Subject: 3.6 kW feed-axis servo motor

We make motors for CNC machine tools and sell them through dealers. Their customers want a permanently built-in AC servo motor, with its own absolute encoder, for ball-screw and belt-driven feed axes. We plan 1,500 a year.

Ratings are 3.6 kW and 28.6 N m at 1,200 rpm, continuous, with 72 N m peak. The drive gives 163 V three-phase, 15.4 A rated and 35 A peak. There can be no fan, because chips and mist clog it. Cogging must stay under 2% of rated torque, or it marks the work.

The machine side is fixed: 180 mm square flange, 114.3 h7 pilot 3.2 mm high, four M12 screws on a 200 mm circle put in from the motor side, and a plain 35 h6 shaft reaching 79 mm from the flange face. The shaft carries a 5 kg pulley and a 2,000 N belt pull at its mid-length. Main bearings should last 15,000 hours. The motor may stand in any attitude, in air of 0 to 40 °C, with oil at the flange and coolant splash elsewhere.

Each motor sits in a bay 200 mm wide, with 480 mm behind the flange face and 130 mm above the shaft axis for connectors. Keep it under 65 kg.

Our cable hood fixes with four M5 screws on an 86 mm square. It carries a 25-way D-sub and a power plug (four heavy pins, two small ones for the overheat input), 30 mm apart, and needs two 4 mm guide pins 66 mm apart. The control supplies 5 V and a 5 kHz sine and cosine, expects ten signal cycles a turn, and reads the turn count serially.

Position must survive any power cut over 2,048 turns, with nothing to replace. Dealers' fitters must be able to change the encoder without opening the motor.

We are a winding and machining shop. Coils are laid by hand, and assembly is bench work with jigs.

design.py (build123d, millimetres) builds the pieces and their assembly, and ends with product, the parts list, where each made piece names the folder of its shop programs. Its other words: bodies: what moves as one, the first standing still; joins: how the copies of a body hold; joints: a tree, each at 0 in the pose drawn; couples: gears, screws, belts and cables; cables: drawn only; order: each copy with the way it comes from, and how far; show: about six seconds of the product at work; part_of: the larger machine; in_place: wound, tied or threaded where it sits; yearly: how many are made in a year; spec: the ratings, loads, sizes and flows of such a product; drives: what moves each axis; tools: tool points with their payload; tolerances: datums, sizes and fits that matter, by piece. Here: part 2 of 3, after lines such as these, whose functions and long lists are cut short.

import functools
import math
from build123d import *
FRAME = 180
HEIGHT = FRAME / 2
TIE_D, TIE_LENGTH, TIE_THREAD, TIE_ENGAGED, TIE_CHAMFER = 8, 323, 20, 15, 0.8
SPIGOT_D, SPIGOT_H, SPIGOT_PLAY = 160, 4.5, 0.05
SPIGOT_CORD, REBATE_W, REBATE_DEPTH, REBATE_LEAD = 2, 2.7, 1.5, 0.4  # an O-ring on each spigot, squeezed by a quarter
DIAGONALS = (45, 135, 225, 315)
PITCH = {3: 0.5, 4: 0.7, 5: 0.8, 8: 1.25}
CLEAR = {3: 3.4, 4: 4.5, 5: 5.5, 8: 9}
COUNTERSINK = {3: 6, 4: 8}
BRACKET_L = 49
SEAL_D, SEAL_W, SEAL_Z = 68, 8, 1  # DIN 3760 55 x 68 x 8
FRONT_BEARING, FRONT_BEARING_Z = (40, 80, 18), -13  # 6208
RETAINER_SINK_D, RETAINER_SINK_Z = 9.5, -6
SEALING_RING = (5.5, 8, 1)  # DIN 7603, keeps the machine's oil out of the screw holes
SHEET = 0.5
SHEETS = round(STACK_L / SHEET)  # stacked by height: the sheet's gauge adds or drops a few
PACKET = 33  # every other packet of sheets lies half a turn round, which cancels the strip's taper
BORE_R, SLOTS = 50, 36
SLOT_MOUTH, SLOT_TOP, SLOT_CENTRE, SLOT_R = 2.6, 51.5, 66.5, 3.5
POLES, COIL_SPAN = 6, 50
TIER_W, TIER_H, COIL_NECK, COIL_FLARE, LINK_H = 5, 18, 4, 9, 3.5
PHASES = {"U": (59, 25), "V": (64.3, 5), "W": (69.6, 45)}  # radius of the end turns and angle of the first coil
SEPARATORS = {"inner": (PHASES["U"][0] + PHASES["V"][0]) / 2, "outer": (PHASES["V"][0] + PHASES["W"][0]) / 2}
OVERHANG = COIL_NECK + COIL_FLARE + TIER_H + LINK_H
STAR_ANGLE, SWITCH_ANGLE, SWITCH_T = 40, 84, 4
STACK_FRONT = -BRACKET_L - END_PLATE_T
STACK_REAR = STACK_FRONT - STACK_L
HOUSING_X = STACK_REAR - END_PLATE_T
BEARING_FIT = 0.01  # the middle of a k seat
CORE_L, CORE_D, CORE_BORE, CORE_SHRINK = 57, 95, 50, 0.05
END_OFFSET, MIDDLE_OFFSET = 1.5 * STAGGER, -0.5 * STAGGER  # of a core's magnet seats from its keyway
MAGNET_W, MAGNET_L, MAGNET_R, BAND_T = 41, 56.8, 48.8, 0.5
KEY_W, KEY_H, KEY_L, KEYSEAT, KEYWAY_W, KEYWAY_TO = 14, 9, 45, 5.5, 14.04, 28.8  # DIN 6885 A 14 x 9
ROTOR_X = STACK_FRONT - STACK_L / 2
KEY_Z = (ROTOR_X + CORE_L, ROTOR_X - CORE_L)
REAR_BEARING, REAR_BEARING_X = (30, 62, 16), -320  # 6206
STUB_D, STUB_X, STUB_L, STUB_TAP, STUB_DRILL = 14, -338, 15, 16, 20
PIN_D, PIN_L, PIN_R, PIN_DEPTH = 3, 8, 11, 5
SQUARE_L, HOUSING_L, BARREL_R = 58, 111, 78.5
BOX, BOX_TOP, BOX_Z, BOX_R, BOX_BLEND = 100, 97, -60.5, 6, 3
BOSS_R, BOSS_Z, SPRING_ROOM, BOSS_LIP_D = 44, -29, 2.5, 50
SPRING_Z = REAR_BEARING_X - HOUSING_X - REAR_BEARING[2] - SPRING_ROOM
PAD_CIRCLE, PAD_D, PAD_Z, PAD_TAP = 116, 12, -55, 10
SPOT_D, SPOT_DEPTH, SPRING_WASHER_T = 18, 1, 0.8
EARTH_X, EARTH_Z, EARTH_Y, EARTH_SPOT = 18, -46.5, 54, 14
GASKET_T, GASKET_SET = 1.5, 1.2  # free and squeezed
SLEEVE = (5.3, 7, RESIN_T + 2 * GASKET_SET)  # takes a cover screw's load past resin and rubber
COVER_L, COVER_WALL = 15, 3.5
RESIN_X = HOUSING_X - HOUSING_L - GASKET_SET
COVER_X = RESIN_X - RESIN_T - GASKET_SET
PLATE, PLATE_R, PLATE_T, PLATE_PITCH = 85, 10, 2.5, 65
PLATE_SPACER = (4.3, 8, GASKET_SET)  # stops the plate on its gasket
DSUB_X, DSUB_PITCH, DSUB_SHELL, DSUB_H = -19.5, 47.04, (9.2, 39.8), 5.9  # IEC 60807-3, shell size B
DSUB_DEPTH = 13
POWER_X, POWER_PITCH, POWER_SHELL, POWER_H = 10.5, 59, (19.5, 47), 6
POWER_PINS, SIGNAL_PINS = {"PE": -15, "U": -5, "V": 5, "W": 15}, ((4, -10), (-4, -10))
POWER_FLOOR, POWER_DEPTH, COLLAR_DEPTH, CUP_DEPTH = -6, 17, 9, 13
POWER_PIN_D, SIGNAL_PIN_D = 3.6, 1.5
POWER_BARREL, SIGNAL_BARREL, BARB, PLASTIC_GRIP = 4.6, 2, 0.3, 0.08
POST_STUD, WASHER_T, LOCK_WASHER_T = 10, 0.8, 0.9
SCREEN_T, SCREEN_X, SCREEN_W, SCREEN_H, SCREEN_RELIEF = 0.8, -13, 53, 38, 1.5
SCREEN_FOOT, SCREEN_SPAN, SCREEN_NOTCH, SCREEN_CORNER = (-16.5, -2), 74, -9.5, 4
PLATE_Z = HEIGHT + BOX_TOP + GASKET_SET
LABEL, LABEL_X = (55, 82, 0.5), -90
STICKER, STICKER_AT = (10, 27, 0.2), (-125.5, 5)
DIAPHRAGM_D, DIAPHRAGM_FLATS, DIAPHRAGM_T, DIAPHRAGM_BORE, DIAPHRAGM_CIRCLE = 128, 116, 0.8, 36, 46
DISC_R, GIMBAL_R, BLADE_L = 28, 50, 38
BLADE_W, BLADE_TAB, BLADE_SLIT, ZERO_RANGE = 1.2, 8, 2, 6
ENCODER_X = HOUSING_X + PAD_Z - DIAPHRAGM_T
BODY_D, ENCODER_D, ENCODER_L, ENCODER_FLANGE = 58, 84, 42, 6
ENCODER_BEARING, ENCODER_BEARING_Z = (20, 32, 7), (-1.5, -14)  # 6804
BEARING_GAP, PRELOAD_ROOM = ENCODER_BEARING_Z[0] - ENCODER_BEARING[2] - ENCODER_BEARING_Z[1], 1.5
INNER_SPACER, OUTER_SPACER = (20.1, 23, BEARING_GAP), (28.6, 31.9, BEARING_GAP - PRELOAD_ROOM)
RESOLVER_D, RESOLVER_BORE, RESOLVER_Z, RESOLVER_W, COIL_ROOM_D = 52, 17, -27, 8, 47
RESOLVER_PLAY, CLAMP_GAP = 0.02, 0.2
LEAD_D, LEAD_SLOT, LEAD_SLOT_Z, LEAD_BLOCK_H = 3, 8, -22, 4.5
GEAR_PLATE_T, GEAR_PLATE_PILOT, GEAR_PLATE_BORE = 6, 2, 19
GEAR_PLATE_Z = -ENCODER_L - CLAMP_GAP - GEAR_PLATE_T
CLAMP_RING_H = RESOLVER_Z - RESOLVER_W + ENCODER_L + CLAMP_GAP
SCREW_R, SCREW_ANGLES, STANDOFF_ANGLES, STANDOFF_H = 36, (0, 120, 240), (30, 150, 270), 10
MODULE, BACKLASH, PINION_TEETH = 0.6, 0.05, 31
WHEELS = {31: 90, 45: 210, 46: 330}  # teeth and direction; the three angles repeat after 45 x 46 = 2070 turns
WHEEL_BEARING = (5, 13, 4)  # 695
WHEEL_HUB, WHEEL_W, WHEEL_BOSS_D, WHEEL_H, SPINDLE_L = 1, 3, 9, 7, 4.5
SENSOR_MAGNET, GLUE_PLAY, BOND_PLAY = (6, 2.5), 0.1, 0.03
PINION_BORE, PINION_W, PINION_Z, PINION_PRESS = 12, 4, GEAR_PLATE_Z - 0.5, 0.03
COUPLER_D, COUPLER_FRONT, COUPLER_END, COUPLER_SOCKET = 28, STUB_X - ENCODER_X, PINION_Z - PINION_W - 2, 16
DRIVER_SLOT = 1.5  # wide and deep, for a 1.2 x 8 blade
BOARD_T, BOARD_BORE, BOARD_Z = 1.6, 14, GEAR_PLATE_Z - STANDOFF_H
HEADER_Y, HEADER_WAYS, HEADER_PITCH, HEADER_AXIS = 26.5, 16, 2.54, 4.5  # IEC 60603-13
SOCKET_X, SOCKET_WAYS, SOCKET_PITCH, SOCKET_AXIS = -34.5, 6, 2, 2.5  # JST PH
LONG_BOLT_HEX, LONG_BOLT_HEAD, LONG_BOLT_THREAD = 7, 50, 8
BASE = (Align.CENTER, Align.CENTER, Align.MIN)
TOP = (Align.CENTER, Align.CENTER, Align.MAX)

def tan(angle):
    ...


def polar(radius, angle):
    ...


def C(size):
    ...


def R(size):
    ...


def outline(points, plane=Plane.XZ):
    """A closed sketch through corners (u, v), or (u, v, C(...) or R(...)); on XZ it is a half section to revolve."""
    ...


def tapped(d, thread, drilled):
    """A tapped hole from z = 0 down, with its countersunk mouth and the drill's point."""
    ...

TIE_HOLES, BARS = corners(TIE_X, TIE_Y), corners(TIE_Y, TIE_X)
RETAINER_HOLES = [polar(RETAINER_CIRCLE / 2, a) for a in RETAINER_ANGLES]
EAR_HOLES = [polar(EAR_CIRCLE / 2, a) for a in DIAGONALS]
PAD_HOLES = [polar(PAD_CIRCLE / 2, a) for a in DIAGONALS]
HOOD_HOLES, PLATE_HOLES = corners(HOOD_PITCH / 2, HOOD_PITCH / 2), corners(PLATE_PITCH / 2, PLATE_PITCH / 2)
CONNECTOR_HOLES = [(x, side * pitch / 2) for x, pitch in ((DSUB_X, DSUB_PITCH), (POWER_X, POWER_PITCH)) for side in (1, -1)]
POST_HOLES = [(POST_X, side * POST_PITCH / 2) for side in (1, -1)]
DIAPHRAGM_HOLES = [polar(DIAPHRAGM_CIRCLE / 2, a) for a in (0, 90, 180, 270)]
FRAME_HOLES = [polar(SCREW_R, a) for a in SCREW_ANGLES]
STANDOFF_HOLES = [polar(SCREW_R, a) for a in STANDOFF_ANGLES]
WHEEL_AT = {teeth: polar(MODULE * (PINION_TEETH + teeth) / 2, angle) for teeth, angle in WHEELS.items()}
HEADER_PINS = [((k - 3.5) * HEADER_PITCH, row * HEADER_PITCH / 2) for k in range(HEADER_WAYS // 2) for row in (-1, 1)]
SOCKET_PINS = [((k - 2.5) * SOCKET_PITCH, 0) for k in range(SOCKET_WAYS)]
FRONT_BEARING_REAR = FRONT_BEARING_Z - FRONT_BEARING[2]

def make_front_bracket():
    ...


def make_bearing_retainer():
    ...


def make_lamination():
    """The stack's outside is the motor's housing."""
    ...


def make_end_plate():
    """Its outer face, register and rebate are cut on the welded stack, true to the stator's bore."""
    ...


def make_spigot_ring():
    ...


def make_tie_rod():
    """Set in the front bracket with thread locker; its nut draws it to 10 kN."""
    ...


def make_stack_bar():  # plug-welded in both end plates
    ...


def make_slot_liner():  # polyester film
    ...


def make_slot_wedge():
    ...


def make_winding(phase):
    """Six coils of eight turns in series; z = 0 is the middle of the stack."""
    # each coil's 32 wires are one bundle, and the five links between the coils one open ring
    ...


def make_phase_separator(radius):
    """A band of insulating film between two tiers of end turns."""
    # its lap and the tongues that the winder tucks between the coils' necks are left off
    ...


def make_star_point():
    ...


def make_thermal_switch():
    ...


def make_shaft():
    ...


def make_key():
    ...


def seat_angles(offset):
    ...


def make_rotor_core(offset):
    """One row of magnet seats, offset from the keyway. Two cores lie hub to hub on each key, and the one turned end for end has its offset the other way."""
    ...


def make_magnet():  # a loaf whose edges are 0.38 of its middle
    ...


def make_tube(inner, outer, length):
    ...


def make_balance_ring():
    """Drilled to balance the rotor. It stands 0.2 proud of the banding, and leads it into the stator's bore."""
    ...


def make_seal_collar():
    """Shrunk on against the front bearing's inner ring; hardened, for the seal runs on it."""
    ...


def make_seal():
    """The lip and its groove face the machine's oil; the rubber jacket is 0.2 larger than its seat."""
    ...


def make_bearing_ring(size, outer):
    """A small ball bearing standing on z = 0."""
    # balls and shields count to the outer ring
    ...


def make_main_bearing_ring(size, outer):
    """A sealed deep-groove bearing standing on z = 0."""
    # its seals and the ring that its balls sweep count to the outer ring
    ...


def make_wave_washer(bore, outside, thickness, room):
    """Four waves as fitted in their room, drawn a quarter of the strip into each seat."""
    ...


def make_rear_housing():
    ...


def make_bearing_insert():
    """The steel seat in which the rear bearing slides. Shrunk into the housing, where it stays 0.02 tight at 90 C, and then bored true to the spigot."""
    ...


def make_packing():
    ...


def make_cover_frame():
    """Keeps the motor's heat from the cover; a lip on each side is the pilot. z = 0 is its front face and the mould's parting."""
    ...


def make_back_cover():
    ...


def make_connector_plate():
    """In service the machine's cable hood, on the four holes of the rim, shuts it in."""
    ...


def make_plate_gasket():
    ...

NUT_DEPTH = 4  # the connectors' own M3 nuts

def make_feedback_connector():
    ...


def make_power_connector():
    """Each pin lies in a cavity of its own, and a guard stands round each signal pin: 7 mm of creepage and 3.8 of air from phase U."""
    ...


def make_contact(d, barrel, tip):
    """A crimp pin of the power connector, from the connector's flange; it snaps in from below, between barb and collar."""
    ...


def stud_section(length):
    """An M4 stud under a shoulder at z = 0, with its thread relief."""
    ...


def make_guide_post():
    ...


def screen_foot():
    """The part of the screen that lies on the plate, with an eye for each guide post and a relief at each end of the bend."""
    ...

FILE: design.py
def make_lead_screen():
    """An earthed wall in the box, which keeps the slack of the power leads off the encoder's ribbon."""
    root, inside = SCREEN_X + 2 * SCREEN_T, SCREEN_X + SCREEN_T
    with BuildPart() as screen:
        extrude(screen_foot(), SCREEN_T, dir=(0, 0, -1))
        extrude(outline([(root + 1, 0), (SCREEN_X, 0, R(2 * SCREEN_T)), (SCREEN_X, -SCREEN_H), (inside, -SCREEN_H), (inside, -SCREEN_T, R(SCREEN_T)), (root + 1, -SCREEN_T)]), SCREEN_W / 2, both=True)
        fillet(screen.edges().filter_by(Axis.X).group_by(Axis.Z)[0], SCREEN_CORNER)
    return screen.part


LUG_REACH, LUG_H = 11, 12


def make_earth_lug():
    with BuildPart() as lug:
        Cylinder(4, WASHER_T, align=BASE)
        extrude(outline([(0, 0), (LUG_REACH - 1.8, 0), (LUG_REACH - 1.8, 6), (LUG_REACH - 2.6, 6), (LUG_REACH - 2.6, WASHER_T), (0, WASHER_T)]), 2, both=True)
        with Locations((LUG_REACH, 0, 4)):
            Cylinder(2.6, LUG_H - 4, align=BASE)
        Hole(4.3 / 2)
    return lug.part


def make_label(size):
    with BuildPart() as label:
        with BuildSketch():
            RectangleRounded(size[0], size[1], size[0] / 25 + 0.6)
        extrude(amount=size[2])
    return label.part



def flexure_gap(radius, length):
    """The cut round a disc or ring that leaves it hanging on two straight blades, which lie along X."""
    blade = radius + BLADE_SLIT + BLADE_W / 2
    with BuildSketch(mode=Mode.PRIVATE) as gap:
        Circle(radius + BLADE_SLIT)
        Rectangle(length, 2 * (blade + BLADE_SLIT) + BLADE_W)
        Circle(radius, mode=Mode.SUBTRACT)
        with GridLocations(1, 2 * blade, 1, 2):
            Rectangle(length, BLADE_W, mode=Mode.SUBTRACT)
        Rectangle(BLADE_TAB, 2 * blade, mode=Mode.SUBTRACT)
        fillet([v for v in gap.vertices() if abs(v.Y) > 1], 0.4 * BLADE_SLIT)
    return gap.sketch


def make_diaphragm():
    """Two crossed pairs of slender blades, stiff in torsion, give way to the coupler's run-out and to the shaft's length. In the bolts' slots the encoder is turned to its zero."""
    with BuildPart() as diaphragm:
        with BuildSketch():
            Circle(DIAPHRAGM_D / 2)
            Rectangle(DIAPHRAGM_D + 1, DIAPHRAGM_FLATS, mode=Mode.INTERSECT)
            Circle(DIAPHRAGM_BORE / 2, mode=Mode.SUBTRACT)
            add(flexure_gap(DISC_R, BLADE_L), mode=Mode.SUBTRACT)
            add(flexure_gap(GIMBAL_R, BLADE_L), rotation=90, mode=Mode.SUBTRACT)
            for middle in DIAGONALS:
                SlotArc(Edge.make_circle(PAD_CIRCLE / 2, start_angle=middle - ZERO_RANGE, end_angle=middle + ZERO_RANGE), CLEAR[4], mode=Mode.SUBTRACT)
            with Locations(*DIAPHRAGM_HOLES):
                Circle(CLEAR[3] / 2, mode=Mode.SUBTRACT)
        extrude(amount=DIAPHRAGM_T)
    return diaphragm.part


LONG_BOLT_SECTION = [(LONG_BOLT_HEX / 2 - 0.2, LONG_BOLT_HEAD), (LONG_BOLT_HEX / 2 + 0.8, LONG_BOLT_HEAD - tan(30))]


def make_long_headed_bolt():
    with BuildPart() as bolt:
        with BuildSketch(Plane.XY.offset(-LONG_BOLT_THREAD)):
            RegularPolygon(LONG_BOLT_HEX / 2, 6, major_radius=False)
        extrude(amount=LONG_BOLT_THREAD + LONG_BOLT_HEAD)
        revolve(outline([(0, LONG_BOLT_HEAD), *LONG_BOLT_SECTION, (LONG_BOLT_SECTION[-1][0], 0), *stud_section(LONG_BOLT_THREAD)[::-1], (0, -LONG_BOLT_THREAD)]), Axis.Z, mode=Mode.INTERSECT)
    return bolt.part


SEAT, RESOLVER_SEAT, WIDTH = (ENCODER_BEARING[1] + BOND_PLAY) / 2, (RESOLVER_D + RESOLVER_PLAY) / 2, ENCODER_BEARING[2]
ENCODER_OUTSIDE = [(BODY_D / 2, 0, C(0.5)), (BODY_D / 2, ENCODER_FLANGE - ENCODER_L, R(2)), (ENCODER_D / 2, ENCODER_FLANGE - ENCODER_L, C(0.5)), (ENCODER_D / 2, -ENCODER_L, C(0.5))]
ENCODER_BORE = [(RESOLVER_SEAT, -ENCODER_L, C(0.5)), (RESOLVER_SEAT, RESOLVER_Z, R(0.2)), (COIL_ROOM_D / 2, RESOLVER_Z), (COIL_ROOM_D / 2, ENCODER_BEARING_Z[1] - WIDTH, R(0.4)),
                (SEAT, ENCODER_BEARING_Z[1] - WIDTH, C(0.4)), (SEAT, ENCODER_BEARING_Z[0], R(0.2)), (SEAT - 1.5, ENCODER_BEARING_Z[0]), (SEAT - 1.5, 0)]
DIAPHRAGM_TAP, DIAPHRAGM_DRILL = 7, 9


def make_encoder_frame():
    """One bore takes both bearings, and is cut with the resolver's seat. The resolver's terminal block and lead drop into the open slot."""
    with BuildPart() as frame:
        revolve(outline([*ENCODER_OUTSIDE, *ENCODER_BORE]), Axis.Z)
        with Locations(*DIAPHRAGM_HOLES):
            add(tapped(3, DIAPHRAGM_TAP, DIAPHRAGM_DRILL), mode=Mode.SUBTRACT)
        with Locations(*FRAME_HOLES):
            Hole(3 / 2)
        with Locations((-ENCODER_D / 2, 0, LEAD_SLOT_Z)):
            Box(ENCODER_D, LEAD_SLOT, ENCODER_L, align=TOP, mode=Mode.SUBTRACT)
    return frame.part


def spacer_section(bore, outside, length):
    return [(bore / 2, 0, C(0.3)), (outside / 2, 0, C(0.3)), (outside / 2, -length, C(0.3)), (bore / 2, -length, C(0.3))]


def make_spacer(size):
    """The inner one stops the second bearing on the coupler; the outer one and a wave washer press the outer rings apart."""
    with BuildPart() as spacer:
        revolve(outline(spacer_section(*size)), Axis.Z)
    return spacer.part


COUPLER_OUTSIDE = [((PINION_BORE + PINION_PRESS) / 2, COUPLER_END, C(0.4)), ((PINION_BORE + PINION_PRESS) / 2, PINION_Z, R(0.2)), ((RESOLVER_BORE - BOND_PLAY) / 2, PINION_Z, C(0.4)),
                   ((RESOLVER_BORE - BOND_PLAY) / 2, ENCODER_BEARING_Z[1] - WIDTH + 0.3, R(0.2)), ((ENCODER_BEARING[0] + BEARING_FIT) / 2, ENCODER_BEARING_Z[1] - WIDTH + 0.3, C(0.4)),
                   ((ENCODER_BEARING[0] + BEARING_FIT) / 2, ENCODER_BEARING_Z[0]), (11.5, ENCODER_BEARING_Z[0]), (11.5, 1.5, R(0.4)), (COUPLER_D / 2, 1.5, C(0.3)), (COUPLER_D / 2, COUPLER_FRONT, C(0.3))]
COUPLER_BORE = [(STUB_D / 2, COUPLER_FRONT, C(0.6)), (STUB_D / 2, COUPLER_FRONT - COUPLER_SOCKET, R(0.2)), (CLEAR[5] / 2, COUPLER_FRONT - COUPLER_SOCKET)]
PIN_SOCKET, PIN_SOCKET_DEPTH, PIN_LEAD_D = PIN_D + 0.1, 4, 4.4


def make_coupler():
    """The slot in its end lies in line with the pin's hole: a screwdriver turns it until it drops onto the pin."""
    with BuildPart() as coupler:
        revolve(outline([*COUPLER_OUTSIDE, *COUPLER_BORE, (CLEAR[5] / 2, COUPLER_END)]), Axis.Z)
        with Locations((PIN_R, 0, COUPLER_FRONT)):
            CounterSinkHole(PIN_SOCKET / 2, PIN_LEAD_D / 2, PIN_SOCKET_DEPTH, 90)
        with Locations((0, 0, COUPLER_END)):
            Box(COUPLER_D, DRIVER_SLOT, DRIVER_SLOT, align=BASE, mode=Mode.SUBTRACT)
    return coupler.part


def make_resolver_stator():
    with BuildPart() as stator:
        coil = COIL_ROOM_D / 2 - 1.5
        revolve(outline([(16, 0), (17, 0), (17, 3.5, R(1)), (coil, 3.5, R(1)), (coil, 0), (RESOLVER_D / 2, 0, C(0.3)), (RESOLVER_D / 2, -RESOLVER_W, C(0.3)),
                         (coil, -RESOLVER_W), (coil, -RESOLVER_W - 3.5, R(1)), (17, -RESOLVER_W - 3.5, R(1)), (17, -RESOLVER_W), (16, -RESOLVER_W)]), Axis.Z)
        with Locations((-(coil - 2 + BODY_D / 2) / 2, 0)):  # terminal block, which keys it in the frame's slot
            Box(BODY_D / 2 - coil + 2, LEAD_SLOT - 0.1, LEAD_BLOCK_H, align=BASE)
    return stator.part


def make_resolver_rotor():
    """Ten lobes: one electrical cycle in 36 degrees."""
    with BuildPart() as rotor:
        with BuildSketch():
            with BuildLine():
                Spline(*[polar(15.1 + 0.5 * math.cos(math.radians(10 * a)), a) for a in range(0, 360, 9)], periodic=True)
            make_face()
        extrude(amount=RESOLVER_W, dir=(0, 0, -1))
        Cylinder(11.5, ENCODER_BEARING_Z[1] - WIDTH - RESOLVER_Z, align=BASE)
        Hole(RESOLVER_BORE / 2)
    return rotor.part


CLAMP_RING = [(GEAR_PLATE_BORE / 2, GEAR_PLATE_PILOT), (COIL_ROOM_D / 2 - 0.5, GEAR_PLATE_PILOT, R(0.4)), (COIL_ROOM_D / 2 - 0.5, CLAMP_RING_H, C(0.3))]
GEAR_PLATE_OUTSIDE = [(RESOLVER_D / 2 - 0.01, CLAMP_RING_H, C(0.4)), (RESOLVER_D / 2 - 0.01, 0, R(0.4)), (ENCODER_D / 2, 0, C(0.5)), (ENCODER_D / 2, -GEAR_PLATE_T, C(0.5))]
WHEEL_SEAT_D, SPINDLE_ROOM_D, SPINDLE_ROOM_DEPTH = WHEEL_BEARING[1] + BOND_PLAY, 10, 5.5


def make_gear_plate():
    """Its pilot is a ring that clamps the resolver's stator on the frame's shoulder; the plate itself stands just clear of the frame."""
    with BuildPart() as plate:
        revolve(outline([*CLAMP_RING, *GEAR_PLATE_OUTSIDE, (GEAR_PLATE_BORE / 2, -GEAR_PLATE_T)]), Axis.Z)
        with Locations(*[(x, y, -GEAR_PLATE_T) for x, y in WHEEL_AT.values()]):
            Cylinder(WHEEL_SEAT_D / 2, WHEEL_BEARING[2], align=BASE, mode=Mode.SUBTRACT)
            Cylinder(SPINDLE_ROOM_D / 2, SPINDLE_ROOM_DEPTH, align=BASE, mode=Mode.SUBTRACT)
            Cone(WHEEL_SEAT_D / 2 + 0.3, WHEEL_SEAT_D / 2, 0.3, align=BASE, mode=Mode.SUBTRACT)
        for d, holes in ((CLEAR[3], FRAME_HOLES), (3, STANDOFF_HOLES)):
            with Locations(*holes):
                Hole(d / 2)
    return plate.part


def tip_radius(teeth):
    return MODULE * (teeth + 2) / 2


def gear_outline(teeth, plane):
    """Involute teeth of 20 degrees; one stands on the X axis."""
    pitch, tip, root = MODULE * teeth / 2, tip_radius(teeth), MODULE * (teeth - 2.5) / 2
    base = pitch * math.cos(math.radians(20))

    def roll(r):
        pressure = math.acos(min(base / r, 1))
        return math.tan(pressure) - pressure

    def flank(r):
        return math.degrees((math.pi * MODULE / 2 - BACKLASH) / (2 * pitch) + roll(pitch) - roll(r))

    with BuildSketch(plane, mode=Mode.PRIVATE) as sketch:
        with BuildLine():
            for middle in (k * 360 / teeth for k in range(teeth)):
                for side in (-1, 1):
                    ThreePointArc(*[polar(r, middle + side * flank(r)) for r in (root, pitch, tip)])
                Line(polar(tip, middle - flank(tip)), polar(tip, middle + flank(tip)))
                Line(polar(root, middle + flank(root)), polar(root, middle + 360 / teeth - flank(root)))
        make_face()
    return sketch.sketch


def make_pinion():
    with BuildPart() as pinion:
        extrude(gear_outline(PINION_TEETH, Plane.XY), PINION_W, dir=(0, 0, 1))
        Hole(PINION_BORE / 2)
        chamfer(pinion.edges().filter_by(GeomType.CIRCLE).filter_by(lambda e: abs(e.radius - PINION_BORE / 2) < 0.01 and e.is_closed), 0.3)
    return pinion.part


SPINDLE_R = (WHEEL_BEARING[0] - BOND_PLAY) / 2
WHEEL_SPINDLE = [(SPINDLE_R, -SPINDLE_L, C(0.3)), (SPINDLE_R, 0), (3.5, 0), (3.5, WHEEL_HUB)]
WHEEL_BOSS = [(WHEEL_BOSS_D / 2, WHEEL_H, C(0.3)), (WHEEL_BOSS_D / 2, WHEEL_HUB + WHEEL_W, R(0.2))]
MAGNET_POCKET = SENSOR_MAGNET[0] + GLUE_PLAY


def make_counting_wheel(teeth):
    with BuildPart() as wheel:
        extrude(gear_outline(teeth, Plane.XY.offset(WHEEL_HUB)), WHEEL_W, dir=(0, 0, 1))
        revolve(outline([(0, -SPINDLE_L), *WHEEL_SPINDLE, (WHEEL_BOSS_D / 2 + 1, WHEEL_HUB), (WHEEL_BOSS_D / 2 + 1, WHEEL_HUB + WHEEL_W), *WHEEL_BOSS[::-1], (0, WHEEL_H)]), Axis.Z)
        with Locations((0, 0, WHEEL_H)):
            Cylinder(MAGNET_POCKET / 2, SENSOR_MAGNET[1], align=TOP, mode=Mode.SUBTRACT)
    return wheel.part


BOARD_SCREW_HOLE, HEADER_HOLE, SOCKET_HOLE = 3.2, 1, 0.75


def make_encoder_board():
    """The sensors are on its upper side, which faces the wheels; both sockets are on the other."""
    with BuildPart() as board:
        with BuildSketch():
            Circle(ENCODER_D / 2)
            Circle(BOARD_BORE / 2, mode=Mode.SUBTRACT)
            for d, holes in ((BOARD_SCREW_HOLE, STANDOFF_HOLES), (HEADER_HOLE, [(x, HEADER_Y + y) for x, y in HEADER_PINS]), (SOCKET_HOLE, [(SOCKET_X, y) for y, _ in SOCKET_PINS])):
                with Locations(*holes):
                    Circle(d / 2, mode=Mode.SUBTRACT)
        extrude(amount=BOARD_T)
    return board.part


PLUG, PLUG_FLOOR, PLUG_L = (25, 6), 5, 12.5  # section, and where it starts and how long it is along the header's Y


def ribbon_plug_outline(y):
    with BuildSketch(Plane.XZ.offset(-y), mode=Mode.PRIVATE) as sketch:
        with Locations((0, HEADER_AXIS)):
            Rectangle(*PLUG)
        with Locations((0, HEADER_AXIS + PLUG[1] / 2)):
            Rectangle(3.8, 1.6)  # key
    return sketch.sketch


def make_ribbon_header():
    """Right-angle header with a lock lever at each end; it stands on z = 0 with its mouth toward Y."""
    half, end = PLUG[0] / 2, PLUG_FLOOR + PLUG_L
    with BuildPart() as header:
        with Locations((0, 4.5)):
            Box(PLUG[0] + 14, 14, 2 * HEADER_AXIS, align=BASE)
        extrude(ribbon_plug_outline(PLUG_FLOOR), PLUG_L, dir=(0, 1, 0), mode=Mode.SUBTRACT)
        for side in (1, -1):
            lever = [(half + 1.6, 11), (half + 3, 11), (half + 3, end), (half + 5.5, end + 2.5), (half + 0.8, end + 2.5), (half - 0.6, end + 0.6), (half - 0.6, end), (half + 1.6, end)]
            extrude(outline([(side * x, y) for x, y in lever], Plane.XY.offset(HEADER_AXIS)), 2, both=True)
        with Locations(*HEADER_PINS):
            Cylinder(HEADER_HOLE / 2 - 0.05, 3, align=TOP)
    return header.part


def make_ribbon_plug():
    with BuildPart() as plug:
        extrude(ribbon_plug_outline(PLUG_FLOOR), PLUG_L, dir=(0, 1, 0))
    return plug.part


SMALL_PLUG, SMALL_PLUG_FLOOR, SMALL_PLUG_L = (12.6, 3.6), 1.2, 7


def make_resolver_socket():
    with BuildPart() as socket:
        with Locations((0, 2.45)):
            Box(13.9, 7.6, 2 * SOCKET_AXIS, align=BASE)
        add(make_resolver_plug(SMALL_PLUG[0] - PLASTIC_GRIP), mode=Mode.SUBTRACT)
        with Locations(*SOCKET_PINS):
            Cylinder(SOCKET_HOLE / 2 - 0.05, 3, align=TOP)
    return socket.part


def make_resolver_plug(width=SMALL_PLUG[0]):
    with BuildPart() as plug:
        with Locations((0, SMALL_PLUG_FLOOR + SMALL_PLUG_L / 2, SOCKET_AXIS)):
            Box(width, SMALL_PLUG_L, SMALL_PLUG[1])
            with Locations((0, 0, SMALL_PLUG[1] / 2)):
                Box(6, SMALL_PLUG_L, 1.4)  # key
    return plug.part


# Standard parts

def make_cap_screw(d, length):
    head, key = {3: (5.5, 2.5), 5: (8.5, 4)}[d]
    with BuildPart() as screw:
        revolve(outline([(0, d), (head / 2, d, C(d / 12)), (head / 2, 0), (d / 2, 0), (d / 2, -length, C(0.12 * d)), (0, -length)]), Axis.Z)
        with BuildSketch(Plane.XY.offset(d)):
            RegularPolygon(key / 2, 6, major_radius=False)
        extrude(amount=-0.55 * d, mode=Mode.SUBTRACT)
    return screw.part


def cross_recess(d, top):
    with BuildPart(mode=Mode.PRIVATE) as recess:
        for plane in (Plane.XZ, Plane.YZ):
            extrude(outline([(-0.52 * d, top), (0.52 * d, top), (0.15 * d, top - 0.5 * d), (-0.15 * d, top - 0.5 * d)], plane), 0.11 * d, both=True)
    return recess.part


def make_pan_screw(d, length):
    head, high = {3: (5.6, 2.4), 4: (8, 3.1), 5: (9.5, 3.7)}[d]
    with BuildPart() as screw:
        revolve(outline([(0, high), (head / 2, high, R(0.55 * high)), (head / 2, 0), (d / 2, 0), (d / 2, -length, C(0.12 * d)), (0, -length)]), Axis.Z)
        add(cross_recess(d, high), mode=Mode.SUBTRACT)
    return screw.part


def make_countersunk_screw(d, length):
    head = COUNTERSINK[d] / 2
    with BuildPart() as screw:
        revolve(outline([(0, 0), (head, 0), (d / 2, d / 2 - head), (d / 2, -length, C(0.12 * d)), (0, -length)]), Axis.Z)
        add(cross_recess(d, 0), mode=Mode.SUBTRACT)
    return screw.part


def hexagon(flats, high):
    """A hexagon on z = 0 with both ends chamfered."""
    with BuildPart(mode=Mode.PRIVATE) as prism:
        with BuildSketch():
            RegularPolygon(flats / 2, 6, major_radius=False)
        extrude(amount=high)
        revolve(outline([(0, 0), (0.48 * flats, 0), (0.6 * flats, 0.07 * flats), (0.6 * flats, high - 0.07 * flats), (0.48 * flats, high), (0, high)]), Axis.Z, mode=Mode.INTERSECT)
    return prism.part


def make_nut(d):
    with BuildPart() as nut:
        add(hexagon(*{4: (7, 3.2), 8: (13, 6.8)}[d]))
        Hole(d / 2)
    return nut.part


def make_standoff():
    with BuildPart() as standoff:
        add(hexagon(5.5, STANDOFF_H))
        Cylinder(3 / 2, 5, align=TOP)
        with Locations((0, 0, STANDOFF_H)):
            Hole(3 / 2, 6)
    return standoff.part


def make_washer(bore, outside, thickness, slit=0):
    with BuildPart() as washer:
        Cylinder(outside / 2, thickness, align=BASE)
        Hole(bore / 2)
        if slit:
            with Locations((outside / 2, 0)):
                Box(outside, slit, thickness, align=BASE, mode=Mode.SUBTRACT)
    return washer.part


def make_pin(d, length, edge):
    with BuildPart() as pin:
        Cylinder(d / 2, length, align=BASE)
        chamfer(pin.edges().filter_by(GeomType.CIRCLE), edge)
    return pin.part


# Places

FLIP = Rotation(180, 0, 0)


def on_axis(x, angle=0):
    """On the motor's axis at x, Z toward the shaft end and Y up, turned by angle."""
    return Location(Plane((x, 0, HEIGHT), x_dir=(0, 1, 0), z_dir=(1, 0, 0))) * Rotation(0, 0, angle)


def in_encoder(z, at=(0, 0)):
    return on_axis(ENCODER_X + z) * Location(at)


def on_plate(x=0, y=0, z=0):
    return Location((HOUSING_X + BOX_Z + x, y, PLATE_Z + z))


def meshed(teeth):
    """The place of a counting wheel, turned so that a gap meets the pinion's tooth."""
    way = WHEELS[teeth]
    turn = way + 180 + (way * PINION_TEETH / 360 % 1 + 0.5) * 360 / teeth
    return in_encoder(GEAR_PLATE_Z, WHEEL_AT[teeth]) * Rotation(0, 0, turn) * FLIP


CORE_PLACES = [on_axis(z) * turn for z in KEY_Z for turn in (Location(), FLIP)]

CORE_OFFSETS = (END_OFFSET, MIDDLE_OFFSET, MIDDLE_OFFSET, END_OFFSET)
MAGNET_PLACES = [core * Rotation(0, 0, angle) * Location((0, 0, CORE_L / 2)) for core, offset in zip(CORE_PLACES, CORE_OFFSETS) for angle in seat_angles(offset)]
TIER_PLACES = [on_axis(STACK_FRONT + COIL_NECK + COIL_FLARE), on_axis(STACK_REAR - COIL_NECK - COIL_FLARE) * FLIP]
LINK_X = STACK_REAR - OVERHANG
HEADER_PLACE = in_encoder(BOARD_Z - BOARD_T, (0, HEADER_Y)) * Rotation(0, 180, 0)
SOCKET_PLACE = in_encoder(BOARD_Z - BOARD_T, (SOCKET_X, 0)) * Rotation(0, 0, 90) * Rotation(0, 180, 0)
EARTH_PLACE = Location((HOUSING_X + EARTH_Z, EARTH_X, HEIGHT + EARTH_Y))

if __name__ == "__main__":
    lamination, end_plate, stack_bar, liner, wedge = make_lamination(), make_end_plate(), make_stack_bar(), make_slot_liner(), make_slot_wedge()
    separators = {name: make_phase_separator(radius) for name, radius in SEPARATORS.items()}
    end_core, middle_core = make_rotor_core(END_OFFSET), make_rotor_core(MIDDLE_OFFSET)
    key, magnet, balance_ring, packing = make_key(), make_magnet(), make_balance_ring(), make_packing()
    tie_rod, tie_nut, spring_washer, long_bolt, standoff = make_tie_rod(), make_nut(TIE_D), make_washer(8.4, 13, SPRING_WASHER_T), make_long_headed_bolt(), make_standoff()
    retainer_screw, cover_screw, frame_screw, small_screw = make_cap_screw(5, 35), make_pan_screw(5, 35), make_cap_screw(3, 12), make_pan_screw(3, 6)
    plate_screw, connector_screw = make_countersunk_screw(4, 10), make_countersunk_screw(3, 6)
    post, washer, lock_washer, post_nut = make_guide_post(), make_washer(4.3, 9, WASHER_T), make_washer(4.2, 7.6, LOCK_WASHER_T, 0.6), make_nut(4)
    spigot_ring, sealing_ring, sleeve, plate_spacer = make_spigot_ring(), make_washer(*SEALING_RING), make_washer(*SLEEVE), make_washer(*PLATE_SPACER)
    power_pin, signal_pin, sensor_magnet = make_contact(POWER_PIN_D, POWER_BARREL, 3.5), make_contact(SIGNAL_PIN_D, SIGNAL_BARREL, 1), make_pin(*SENSOR_MAGNET, 0.15)
    encoder_rings, wheel_rings = ([make_bearing_ring(size, outer) for outer in (False, True)] for size in (ENCODER_BEARING, WHEEL_BEARING))
    seat_x = HOUSING_X - SQUARE_L + SPOT_DEPTH

    assembly = Compound(children=[
        on_axis(0) * make_front_bracket(),  # Front bracket-1
        on_axis(FRONT_BEARING_REAR) * make_main_bearing_ring(FRONT_BEARING, True),  # Front bearing outer ring-1
        on_axis(FRONT_BEARING_REAR) * make_main_bearing_ring(FRONT_BEARING, False),  # Front bearing inner ring-1
        on_axis(FRONT_BEARING_REAR) * make_bearing_retainer(),  # Bearing retainer-1
        *[on_axis(RETAINER_SINK_Z) * Location(at) * sealing_ring for at in RETAINER_HOLES],  # Sealing ring
        *[on_axis(RETAINER_SINK_Z + SEALING_RING[2]) * Location(at) * retainer_screw for at in RETAINER_HOLES],  # Retainer screw
        on_axis(SEAL_Z) * make_seal(),  # Shaft seal-1
        *[on_axis(STACK_REAR + k * SHEET, k // PACKET % 2 * 180) * lamination for k in range(SHEETS)],  # Lamination
        on_axis(STACK_FRONT) * end_plate,  # End plate-1
        on_axis(STACK_REAR) * FLIP * end_plate,  # End plate-2
        *[on_axis(x) * spigot_ring for x in (-BRACKET_L - REBATE_DEPTH / 2, HOUSING_X + REBATE_DEPTH / 2)],  # Spigot O-ring
        *[on_axis(ROTOR_X) * Location(at) * stack_bar for at in BARS],  # Stack bar
        *[on_axis(STACK_REAR, k * 360 / SLOTS) * liner for k in range(SLOTS)],  # Slot liner
        *[on_axis(ROTOR_X, k * 360 / SLOTS) * Location((SLOT_TOP, 0, 0), (0, 90, 0)) * wedge for k in range(SLOTS)],  # Slot wedge
        on_axis(ROTOR_X) * make_winding("U"),  # Stator winding U-1
        on_axis(ROTOR_X) * make_winding("V"),  # Stator winding V-1
        on_axis(ROTOR_X) * make_winding("W"),  # Stator winding W-1
        *[place * separators["inner"] for place in TIER_PLACES],  # Inner phase separator
        *[place * separators["outer"] for place in TIER_PLACES],  # Outer phase separator
        on_axis(LINK_X, STAR_ANGLE) * Location((PHASES["V"][0], 0)) * make_star_point(),  # Star point-1
        on_axis(LINK_X, SWITCH_ANGLE) * Location((PHASES["V"][0], 0)) * make_thermal_switch(),  # Thermal switch-1
        on_axis(0) * make_shaft(),  # Shaft-1
        *[on_axis(z) * Location((CORE_BORE / 2 - KEYSEAT, 0, 0), (0, 90, 0)) * key for z in KEY_Z],  # Key
        *[place * end_core for place in CORE_PLACES[::3]],  # Rotor core
        *[place * middle_core for place in CORE_PLACES[1:3]],  # Middle rotor core
        *[place * magnet for place in MAGNET_PLACES[::2]],  # North rotor magnet
        *[place * magnet for place in MAGNET_PLACES[1::2]],  # South rotor magnet
        *[place * Location((0, 0, CORE_L)) * balance_ring for place in CORE_PLACES[::3]],  # Balance ring
        on_axis(ROTOR_X) * make_tube(MAGNET_R + 0.02, MAGNET_R + BAND_T, len(CORE_PLACES) * CORE_L),  # Rotor banding-1
        on_axis(0) * make_seal_collar(),  # Seal collar-1
        on_axis(REAR_BEARING_X) * FLIP * make_main_bearing_ring(REAR_BEARING, True),  # Rear bearing outer ring-1
        on_axis(REAR_BEARING_X) * FLIP * make_main_bearing_ring(REAR_BEARING, False),  # Rear bearing inner ring-1
        on_axis(HOUSING_X + SPRING_Z + SPRING_ROOM / 2) * make_wave_washer(52.6, 61.4, 0.6, SPRING_ROOM),  # Wave washer-1
        on_axis(STUB_X + PIN_DEPTH - PIN_L) * Location((PIN_R, 0)) * make_pin(PIN_D, PIN_L, 0.3),  # Coupler pin-1
        on_axis(HOUSING_X) * make_rear_housing(),  # Rear housing-1
        on_axis(HOUSING_X) * make_bearing_insert(),  # Bearing insert-1
        *[on_axis(TIE_ENGAGED - BRACKET_L) * Location(at) * tie_rod for at in TIE_HOLES],  # Tie rod
        *[on_axis(seat_x) * Location(at) * FLIP * spring_washer for at in TIE_HOLES],  # Spring washer
        *[on_axis(seat_x - SPRING_WASHER_T) * Location(at, (0, 0, 15)) * FLIP * tie_nut for at in TIE_HOLES],  # Tie nut
        in_encoder(0) * make_encoder_frame(),  # Encoder frame-1
        *[in_encoder(z) * FLIP * encoder_rings[0] for z in ENCODER_BEARING_Z],  # Encoder bearing inner ring
        *[in_encoder(z) * FLIP * encoder_rings[1] for z in ENCODER_BEARING_Z],  # Encoder bearing outer ring
        in_encoder(ENCODER_BEARING_Z[0] - WIDTH) * make_spacer(INNER_SPACER),  # Inner bearing spacer-1
        in_encoder(ENCODER_BEARING_Z[0] - WIDTH) * make_spacer(OUTER_SPACER),  # Outer bearing spacer-1
        in_encoder(ENCODER_BEARING_Z[1] + PRELOAD_ROOM / 2) * make_wave_washer(27.8, 31.6, 0.3, PRELOAD_ROOM),  # Encoder wave washer-1
        in_encoder(0) * make_coupler(),  # Coupler-1
        in_encoder(COUPLER_END) * FLIP * make_cap_screw(5, 60),  # Coupler screw-1
        in_encoder(RESOLVER_Z) * make_resolver_stator(),  # Resolver stator-1
        in_encoder(RESOLVER_Z) * make_resolver_rotor(),  # Resolver rotor-1
        in_encoder(GEAR_PLATE_Z + GEAR_PLATE_T) * make_gear_plate(),  # Gear plate-1
        *[in_encoder(GEAR_PLATE_Z, at) * FLIP * frame_screw for at in FRAME_HOLES],  # Gear plate screw
        *[in_encoder(GEAR_PLATE_Z, at) * wheel_rings[0] for at in WHEEL_AT.values()],  # Wheel bearing inner ring
        *[in_encoder(GEAR_PLATE_Z, at) * wheel_rings[1] for at in WHEEL_AT.values()],  # Wheel bearing outer ring
        in_encoder(PINION_Z - PINION_W) * make_pinion(),  # Pinion-1
        meshed(31) * make_counting_wheel(31),  # Counting wheel 31T-1
        meshed(45) * make_counting_wheel(45),  # Counting wheel 45T-1
        meshed(46) * make_counting_wheel(46),  # Counting wheel 46T-1
        *[meshed(teeth) * Location((0, 0, WHEEL_H - SENSOR_MAGNET[1])) * sensor_magnet for teeth in WHEELS],  # Sensor magnet
        *[in_encoder(GEAR_PLATE_Z, at) * FLIP * standoff for at in STANDOFF_HOLES],  # Standoff
        in_encoder(BOARD_Z - BOARD_T) * make_encoder_board(),  # Encoder board-1
        *[in_encoder(BOARD_Z - BOARD_T, at) * FLIP * small_screw for at in STANDOFF_HOLES],  # Board screw
        HEADER_PLACE * make_ribbon_header(),  # Ribbon header-1
        HEADER_PLACE * make_ribbon_plug(),  # Ribbon plug-1
        SOCKET_PLACE * make_resolver_socket(),  # Resolver socket-1
        SOCKET_PLACE * make_resolver_plug(),  # Resolver plug-1
        in_encoder(0) * make_diaphragm(),  # Diaphragm-1
        *[in_encoder(DIAPHRAGM_T, at) * small_screw for at in DIAPHRAGM_HOLES],  # Diaphragm screw
        *[in_encoder(0, at) * FLIP * washer for at in PAD_HOLES],  # Diaphragm washer
        *[in_encoder(-WASHER_T, at) * FLIP * long_bolt for at in PAD_HOLES],  # Long headed bolt
        *[on_axis(x + GASKET_SET / 2) * packing for x in (RESIN_X, COVER_X)],  # Packing
        on_axis(RESIN_X) * make_cover_frame(),  # Cover frame-1
        *[on_axis(COVER_X) * Location(at) * sleeve for at in EAR_HOLES],  # Cover sleeve
        on_axis(COVER_X) * make_back_cover(),  # Back cover-1
        *[on_axis(COVER_X - COVER_L) * Location(at) * FLIP * cover_screw for at in EAR_HOLES],  # Cover screw
        EARTH_PLACE * make_earth_lug(),  # Earth lug-1
        EARTH_PLACE * Location((0, 0, WASHER_T)) * lock_washer,  # Earth washer-1
        EARTH_PLACE * Location((0, 0, WASHER_T + LOCK_WASHER_T)) * make_pan_screw(4, 8),  # Earth screw-1
        on_plate(z=-GASKET_SET / 2) * make_plate_gasket(),  # Plate gasket-1
        *[on_plate(*at, -GASKET_SET) * plate_spacer for at in PLATE_HOLES],  # Plate spacer
        on_plate() * make_connector_plate(),  # Connector plate-1
        *[on_plate(*at, PLATE_T) * plate_screw for at in PLATE_HOLES],  # Plate screw
        on_plate(DSUB_X) * make_feedback_connector(),  # Feedback connector-1
        on_plate(POWER_X) * make_power_connector(),  # Power connector-1
        *[on_plate(POWER_X, POWER_PINS[phase]) * power_pin for phase in PHASES],  # Power pin
        on_plate(POWER_X, POWER_PINS["PE"]) * make_contact(POWER_PIN_D, POWER_BARREL, 5.5),  # Earth pin-1
        *[on_plate(POWER_X + x, y) * signal_pin for x, y in SIGNAL_PINS],  # Signal pin
        *[on_plate(*at, PLATE_T) * connector_screw for at in CONNECTOR_HOLES],  # Connector screw
        *[on_plate(*at, PLATE_T + WASHER_T) * post for at in POST_HOLES],  # Guide post
        *[on_plate(*at, PLATE_T) * washer for at in POST_HOLES],  # Post washer
        on_plate() * make_lead_screen(),  # Lead screen-1
        *[on_plate(*at, -SCREEN_T) * FLIP * lock_washer for at in POST_HOLES],  # Post lock washer
        *[on_plate(*at, -SCREEN_T - LOCK_WASHER_T) * FLIP * post_nut for at in POST_HOLES],  # Post nut
        Location((LABEL_X, 0, FRAME)) * make_label(LABEL),  # Rating plate-1
        Location((*STICKER_AT, FRAME)) * make_label(STICKER),  # Sticker-1
    ])


def copies(name, count):
    return [f"{name}-{k + 1}" for k in range(count)]


def made(folder, material, finish, **more):
    return {"folder": folder, "material": material, "finish": finish, **more}


def bought(name, material, finish, grams, **more):
    return {"bought": name, "material": material, "finish": finish, "grams": grams, **more}


def thread(male, d, start, end, at=(0, 0)):
    return {"male": male, "d": d, "pitch": PITCH[d], "from": [*at, start], "to": [*at, end]}


def put(names, way=None, travel=None):
    names = [names] if isinstance(names, str) else names
    return {"put": names, "from": way, "travel": travel} if way else {"put": names}


def fit(radius, z, size, position=0.05):
    return {"at": [0, radius, z], "size": size, "position": position, "ra": 0.8}


def level(radius, z, limit=0.05):
    return {"at": [0, radius, z], "place": limit}


def point(place, x=0, y=0, z=0):
    return [round(v, 2) for v in (place * Location((x, y, z))).position]


def lead(d, finish, *points):
    return {"d": d, "finish": finish, "through": [["frame", at, way] for at, way in points]}


FRONT, REAR, UP, DOWN, NEAR, FAR = [1, 0, 0], [-1, 0, 0], [0, 0, 1], [0, 0, -1], [0, -1, 0], [0, 1, 0]
BLACK = "black paint"
WINDINGS = [f"Stator winding {phase}-1" for phase in PHASES]
WHEEL_COPIES = [f"Counting wheel {teeth}T-1" for teeth in WHEELS]
LAMINATIONS, LINERS, WEDGES = copies("Lamination", SHEETS), copies("Slot liner", SLOTS), copies("Slot wedge", SLOTS)
STACK = ["End plate-2", *LAMINATIONS, "End plate-1"]
CORES = ["Rotor core-1", *copies("Middle rotor core", 2), "Rotor core-2"]
MAGNETS = [f"{('North', 'South')[k % 2]} rotor magnet-{k // 2 + 1}" for k in range(len(MAGNET_PLACES))]
SLOT_PHASE = "UWWVVU"

# Each lead to the power connector has a loop in the box, in front of the screen, so that the plate lifts to fit or draw a pin
POWER_LEAD_D, LEAD_BEND = 3, 9.5
PHASE_LOOPS = {"U": (7, 28), "V": (3.5, -30), "W": (0, -25)}  # the drop before the loop, and the y at which it comes back


def phase_lead(phase, finish):
    drop, back = PHASE_LOOPS[phase]
    x, y, top = point(on_plate(POWER_X, POWER_PINS[phase], -CUP_DEPTH))
    turn, z, side = x - LEAD_BEND, PLATE_Z - POWER_DEPTH - drop - LEAD_BEND, math.copysign(1, back - y)
    loop = [([turn - LEAD_BEND, v, z], [0, side, 0]) for v in (y + side * LEAD_BEND, back - side * LEAD_BEND)]
    return lead(POWER_LEAD_D, finish, ([x, y, top], DOWN), ([x, y, z + LEAD_BEND], DOWN), ([turn, y, z], REAR), *loop, ([turn, back, z], FRONT),
                ([LINK_X, back, HEIGHT + math.sqrt(PHASES[phase][0] ** 2 - back ** 2)], FRONT))


def earth_lead():
    (x, y, z), end, r = point(on_plate(POWER_X, POWER_PINS["PE"], -POWER_DEPTH)), point(EARTH_PLACE, LUG_REACH, 0, LUG_H), LEAD_BEND
    return lead(POWER_LEAD_D, "green plastic", ([x, y, PLATE_Z - CUP_DEPTH], DOWN), ([x, y, z], DOWN), ([x + r, y, z - r], FRONT), ([x + 2 * r, y, z], UP), ([x + 2 * r, y + r, z + r], FAR),
                ([x + 2 * r, end[1] - r, z + r], FAR), ([x + 2 * r, end[1], z], DOWN), (end, DOWN))


def switch_lead(k):
    x, y, top = point(on_plate(POWER_X + SIGNAL_PINS[k][0], SIGNAL_PINS[k][1], -CUP_DEPTH))
    back, end = point(on_axis(0, SWITCH_ANGLE), PHASES["V"][0] + (-2, 0.5)[k])[1:]
    bend, turn, r, z = 6, HOUSING_X + BOX_Z - 2, (back - y) / 2, HEIGHT + (60.2, 61.8)[k]
    return lead(1.4, "white plastic", ([x, y, top], DOWN), ([x, y, z + bend], DOWN), ([x - bend, y, z], REAR), ([turn, y, z], REAR), ([turn - r, y + r, z], FAR),
                ([turn, back, z], FRONT), ([LINK_X - SWITCH_T, back, end], FRONT))


def ribbon_wire(k):
    y, top, bend = (k - (HEADER_WAYS - 1) / 2) * HEADER_PITCH / 2, HEIGHT + 62, 10
    start, end = point(on_plate(DSUB_X, y, -DSUB_DEPTH)), point(HEADER_PLACE, -y, PLUG_FLOOR + PLUG_L, HEADER_AXIS)
    return lead(1.1, "grey plastic" if k else "red plastic", (start, DOWN), ([start[0], y, top + bend], DOWN), ([start[0] - bend, y, top], REAR), ([end[0] + bend, y, top], REAR),
                ([end[0], y, top - bend], DOWN), (end, DOWN))


def resolver_lead():
    start, end, bend = point(in_encoder(RESOLVER_Z + LEAD_BLOCK_H / 2), -BODY_D / 2), point(SOCKET_PLACE, 0, SMALL_PLUG_FLOOR + SMALL_PLUG_L, SOCKET_AXIS), 11
    return lead(LEAD_D, "black rubber", (start, NEAR), ([start[0], end[1], HEIGHT], NEAR), ([start[0] - bend, end[1] - bend, HEIGHT], REAR), ([end[0] + bend, end[1] - bend, HEIGHT], REAR), (end, FAR))


product = {
    "name": "AC servo motor, 3.6 kW, with absolute encoder",
    "yearly": 1500,
    "part_of": "feed axis of a CNC machine tool",
    "pieces": {
        "Front bracket": made("front_bracket", "cast iron", "cast iron"),  # bare only on flange face and pilot, and painted black elsewhere
        "Bearing retainer": made("bearing_retainer", "mild steel S235", "blackened steel"),
        "Lamination": made("lamination", "electrical steel M400-50A", BLACK),  # only the finished stack's outside is painted
        "End plate": made("end_plate", "mild steel S235", BLACK),
        "Stack bar": made("stack_bar", "mild steel S235", "steel"),
        "Tie rod": made("tie_rod", "alloy steel 42CrMo4", "blackened steel", threads=[thread(True, TIE_D, -TIE_THREAD, 0), thread(True, TIE_D, TIE_THREAD - TIE_LENGTH, -TIE_LENGTH)]),
        "Slot liner": made("slot_liner", "PET", "#efe6c8 plastic", flexible=True),
        "Slot wedge": made("slot_wedge", "PET", "#d9c48a plastic"),
        **{f"{name.title()} phase separator": made(f"{name}_phase_separator", "PET", "#efe6c8 plastic", flexible=True) for name in SEPARATORS},
        "Shaft": made("shaft", "steel C45", "polished steel"),
        "Rotor core": made("rotor_core", "structural steel S355", "steel"),
        "Middle rotor core": made("middle_rotor_core", "structural steel S355", "steel"),
        "Balance ring": made("balance_ring", "brass C360", "brass"),
        "Seal collar": made("seal_collar", "steel C45", "polished steel"),
        "Rear housing": made("rear_housing", "aluminium A356", BLACK),
        "Bearing insert": made("bearing_insert", "steel C45", "steel"),
        "Cover frame": made("cover_frame", "PBT-GF30", "black plastic"),
        "Packing": made("packing", "rubber NBR", "black rubber"),
        "Back cover": made("back_cover", "aluminium A356", BLACK),
        "Connector plate": made("connector_plate", "steel DC01", "zinc steel"),
        "Plate gasket": made("plate_gasket", "rubber NBR", "black rubber"),
        "Lead screen": made("lead_screen", "galvanised steel DX51D", "zinc steel"),
        "Guide post": made("guide_post", "alloy steel 42CrMo4", "zinc steel", threads=[thread(True, 4, -1.5, -POST_STUD)]),
        "Rating plate": made("rating_plate", "aluminium 5052-H32", "white paint"),
        "Encoder frame": made("encoder_frame", "aluminium 6061-T6", "aluminium"),
        "Coupler": made("coupler", "stainless steel 303", "stainless steel"),
        "Inner bearing spacer": made("inner_bearing_spacer", "stainless steel 303", "stainless steel"),
        "Outer bearing spacer": made("outer_bearing_spacer", "stainless steel 303", "stainless steel"),
        "Gear plate": made("gear_plate", "aluminium 6061-T6", "aluminium"),
        "Pinion": made("pinion", "stainless steel 303", "stainless steel"),
        **{f"Counting wheel {teeth}T": made(f"counting_wheel_{teeth}", "brass C360", "brass") for teeth in WHEELS},
        "Encoder board": made("encoder_board", "FR4", "green plastic"),
        "Diaphragm": made("diaphragm", "stainless spring steel 301", "stainless steel", flexible=True),
        "Long headed bolt": made("long_headed_bolt", "free-cutting steel 11SMnPb30", "zinc steel", threads=[thread(True, 4, -1.5, -LONG_BOLT_THREAD)]),
        # the maker buys wire and cord and winds them in place; the banding is rigid once cured
        **{f"Stator winding {phase}": bought("enamelled copper wire 1.18 mm class F, 4 in hand, 48 turns, links in glass-fibre sleeving, laced and varnished", "copper", "copper", 1370) for phase in PHASES},
        "Star point": bought("parallel splice 16 mm2 in glass-fibre sleeving", "copper", "#efe6c8 plastic", 3),
        "Thermal switch": bought("winding thermostat 120 C, normally closed, 250 V 2.5 A, in a 2 kV insulating cap", "steel", "white plastic", 2),
        **{f"{pole} rotor magnet": bought(f"samarium-cobalt loaf magnet 41 x 7.3 x 56.8, {pole.lower()} pole on its crown", "samarium cobalt", finish, 112)
           for pole, finish in (("North", "dark red paint"), ("South", "dark grey paint"))},
        "Rotor banding": bought("aramid cord, wound wet with epoxy", "aramid cord", "#c9a83a plastic", 45, flexible=True),
        "Key": bought("parallel key DIN 6885 A 14x9x45", "steel", "steel", 41),
        "Front bearing outer ring": bought("ball bearing 6208-2RS 40x80x18", "steel", "steel", 260),
        "Front bearing inner ring": bought("ball bearing 6208-2RS 40x80x18", "steel", "steel", 110),
        "Rear bearing outer ring": bought("ball bearing 6206-2RS 30x62x16", "steel", "steel", 140),
        "Rear bearing inner ring": bought("ball bearing 6206-2RS 30x62x16", "steel", "steel", 60),
        "Wave washer": bought("wave spring washer 61.4 x 52.6 x 0.6 for 6206, free height 4.2, 140 N at 2.5", "spring steel", "blackened steel", 3.7, flexible=True),
        "Encoder wave washer": bought("wave spring washer 31.6 x 27.8 x 0.3 for 6804, free height 2.2, 35 N at 1.5", "spring steel", "blackened steel", 0.4, flexible=True),
        "Shaft seal": bought("radial shaft seal DIN 3760 A 55x68x8 NBR", "rubber NBR", "black rubber", 18),
        "Spigot O-ring": {"bought": f"ORING {SPIGOT_D}x{SPIGOT_CORD}", "material": "rubber NBR"},
        "Sealing ring": bought("sealing ring DIN 7603 A 5.5x8x1", "copper", "copper", 0.2),
        "Cover sleeve": bought("spacer sleeve 5.3 x 7 x 8", "steel", "zinc steel", 1),
        "Plate spacer": bought("spacer washer 4.3 x 8 x 1.2", "steel", "zinc steel", 0.3),
        "Tie nut": {"bought": "ISO4032 M8", "finish": BLACK},
        "Spring washer": bought("serrated conical safety washer S 8, 8.4 x 13 x 0.8", "spring steel", BLACK, 0.5),  # flat under its nut
        # screws that have no lock washer go in with medium thread locker, which is not listed as a join
        "Retainer screw": {"bought": "ISO4762 M5x35", "finish": "blackened steel"},
        "Cover screw": {"bought": "ISO7045 M5x35", "finish": BLACK},
        "Coupler screw": {"bought": "ISO4762 M5x60", "finish": "blackened steel"},
        "Coupler pin": {"bought": "ISO2338 3x8"},
        "Gear plate screw": {"bought": "ISO4762 M3x12"},
        "Board screw": {"bought": "ISO7045 M3x6"},
        "Diaphragm screw": {"bought": "ISO7045 M3x6"},
        "Earth screw": {"bought": "ISO7045 M4x8"},
        **{name: {"bought": "ISO7089 M4"} for name in ("Post washer", "Diaphragm washer")},
        **{name: bought("spring lock washer DIN 127 B 4", "spring steel", "zinc steel", 0.2) for name in ("Post lock washer", "Earth washer")},
        "Post nut": {"bought": "ISO4032 M4"},
        "Plate screw": bought("countersunk cross-recess screw JIS B1111 M4x10", "steel", "zinc steel", 1, threads=[thread(True, 4, -2, -10)]),
        "Connector screw": bought("countersunk cross-recess screw JIS B1111 M3x6", "steel", "zinc steel", 0.4, threads=[thread(True, 3, -1.5, -6)]),
        "Standoff": bought("hexagon standoff M3x10, male and female", "brass", "brass", 2, threads=[thread(True, 3, 0, -5), thread(False, 3, STANDOFF_H, STANDOFF_H - 6)]),
        "Encoder bearing inner ring": bought("ball bearing 6804-2Z C3 20x32x7", "steel", "steel", 5),  # the thin ring swells on its seat, which takes up the wider clearance
        "Encoder bearing outer ring": bought("ball bearing 6804-2Z C3 20x32x7", "steel", "steel", 13),
        "Wheel bearing inner ring": {"bought": "BEARING 695"},
        "Wheel bearing outer ring": {"bought": "BEARING 695"},
        "Sensor magnet": {"bought": "MAGNET 6x2.5"},  # magnetised across its diameter
        "Resolver stator": bought("frameless reluctance resolver, size 21, 10X, 5 kHz", "steel", "dark grey paint", 90),
        "Resolver rotor": bought("frameless reluctance resolver, size 21, 10X, 5 kHz", "steel", "steel", 38),
        "Ribbon header": bought("latched right-angle header 2x8, 2.54 mm, 1 A", "PBT", "black plastic", 6),
        "Ribbon plug": bought("keyed IDC ribbon plug 2x8, 1 A", "PBT", "grey plastic", 2.5),
        "Resolver socket": bought("JST S6B-PH-K socket, 2 A", "PA6", "white plastic", 0.5),
        "Resolver plug": bought("JST PHR-6 plug, 2 A", "PA6", "white plastic", 0.4),
        "Feedback connector": bought("D-sub 25 male connector for ribbon, with M3 nuts, 1 A", "steel", "#b9b27c zinc", 14,
                                     threads=[thread(False, 3, 0, -NUT_DEPTH, (0, side * DSUB_PITCH / 2)) for side in (1, -1)]),
        "Power connector": bought("rectangular power connector shell, 4 + 2 ways, 250 V 46 A", "PBT", "black plastic", 22,
                                  threads=[thread(False, 3, 0, -NUT_DEPTH, (0, side * POWER_PITCH / 2)) for side in (1, -1)]),
        "Power pin": bought("crimp pin contact size 8, 46 A", "brass", "silver", 2),
        "Earth pin": bought("leading crimp pin contact size 8, 46 A", "brass", "silver", 2.2),
        "Signal pin": bought("crimp pin contact size 16, 13 A", "brass", "silver", 0.4),
        "Earth lug": bought("bent ring terminal M4, 2.5 mm2", "copper", "tin", 1.2),
        "Sticker": bought("blank self-adhesive label 27 x 10", "PET", "white plastic", 0.1),
    },
    "bodies": {
        "frame": ["Front bracket-1"],
        "rotor": ["Shaft-1", *copies("Key", 2), *CORES, *MAGNETS, *copies("Balance ring", 2), "Rotor banding-1", "Seal collar-1", "Front bearing inner ring-1",
                  "Rear bearing inner ring-1", "Coupler pin-1", "Coupler-1", "Coupler screw-1", *copies("Encoder bearing inner ring", 2), "Inner bearing spacer-1", "Resolver rotor-1", "Pinion-1"],
        **{f"wheel {teeth}": [WHEEL_COPIES[k], f"Sensor magnet-{k + 1}", f"Wheel bearing inner ring-{k + 1}"] for k, teeth in enumerate(WHEELS)},
    },
    "joins": [
        # eight TIG seams, 30 each side of the middle of every flat, run from plate to plate and are dressed flush: they earth every sheet
        *[[a, b, "weld"] for a, b in zip(STACK, STACK[1:])],
        *[[a, b, "glue"] for a, b in zip(STACK, STACK[1:])],  # vacuum impregnation seals every joint of the stack, those of the end plates too
        *[[bar, plate, "weld"] for bar in copies("Stack bar", 4) for plate in copies("End plate", 2)],  # TIG plug welds, dressed flush
        *[[liner, WINDINGS["UVW".index(SLOT_PHASE[k % 6])], "glue"] for k, liner in enumerate(LINERS)],  # impregnating varnish
        *[[wedge, WINDINGS["UVW".index(SLOT_PHASE[k % 6])], "glue"] for k, wedge in enumerate(WEDGES)],
        *[[liner, LAMINATIONS[0], "glue"] for liner in LINERS],  # varnished to every sheet along the slot
        *[[name, WINDINGS[1], "glue"] for side in SEPARATORS for name in copies(f"{side.title()} phase separator", 2)],
        *[["Star point-1", winding, "solder"] for winding in WINDINGS],  # crimped on the three coil ends, then soldered
        ["Thermal switch-1", WINDINGS[1], "glue"],  # laced to the end turns of all three phases and varnished
        *[[f"Key-{k}", "Shaft-1", "press"] for k in (1, 2)],  # a snug fit, tapped in by hand
        *[[core, "Shaft-1", "press"] for core in CORES],  # shrunk on hot, as are the main bearings and the collar
        *[[f"Balance ring-{k}", f"Rotor core-{k}", "press"] for k in (1, 2)],
        *[[name, CORES[k // POLES], "glue"] for k, name in enumerate(MAGNETS)],
        *[["Rotor banding-1", name, "glue"] for name in MAGNETS],
        *[[name, "Shaft-1", "press"] for name in ("Front bearing inner ring-1", "Rear bearing inner ring-1", "Seal collar-1", "Coupler pin-1")],
        ["Shaft seal-1", "Front bracket-1", "press"], ["Bearing insert-1", "Rear housing-1", "press"],
        *[[name, "Coupler-1", "press"] for name in (*copies("Encoder bearing inner ring", 2), "Pinion-1")],
        ["Resolver rotor-1", "Coupler-1", "glue"],  # retaining compound, as on the seats below
        *[[name, "Encoder frame-1", "glue"] for name in copies("Encoder bearing outer ring", 2)],  # it cures under the wave washer's preload
        *[[name, "Gear plate-1", "glue"] for name in copies("Wheel bearing outer ring", 3)],
        *[[f"Wheel bearing inner ring-{k + 1}", wheel, "glue"] for k, wheel in enumerate(WHEEL_COPIES)],
        *[[f"Sensor magnet-{k + 1}", wheel, "glue"] for k, wheel in enumerate(WHEEL_COPIES)],
        ["Ribbon header-1", "Encoder board-1", "solder"], ["Resolver socket-1", "Encoder board-1", "solder"],
        ["Ribbon plug-1", "Ribbon header-1", "snap"], ["Resolver plug-1", "Resolver socket-1", "press"],  # the small plug's friction lock
        *[[name, "Power connector-1", "snap"] for name in (*copies("Power pin", 3), "Earth pin-1", *copies("Signal pin", 2))],
        # each label sticks across many sheets
        ["Rating plate-1", LAMINATIONS[int((LABEL_X - STACK_REAR) / SHEET)], "glue"], ["Sticker-1", LAMINATIONS[int((STICKER_AT[0] - STACK_REAR) / SHEET)], "glue"],
    ],
    "joints": [
        {"name": "shaft", "type": "hinge", "on": "frame", "moves": "rotor", "at": point(on_axis(0)), "axis": FRONT},
        *[{"name": f"counter {teeth}", "type": "hinge", "on": "frame", "moves": f"wheel {teeth}", "at": point(in_encoder(GEAR_PLATE_Z, at)), "axis": FRONT} for teeth, at in WHEEL_AT.items()],
    ],

    "couples": [{"follows": f"counter {teeth}", "drive": "shaft", "ratio": -PINION_TEETH / teeth, "between": [wheel, "Pinion-1"]} for teeth, wheel in zip(WHEELS, WHEEL_COPIES)],
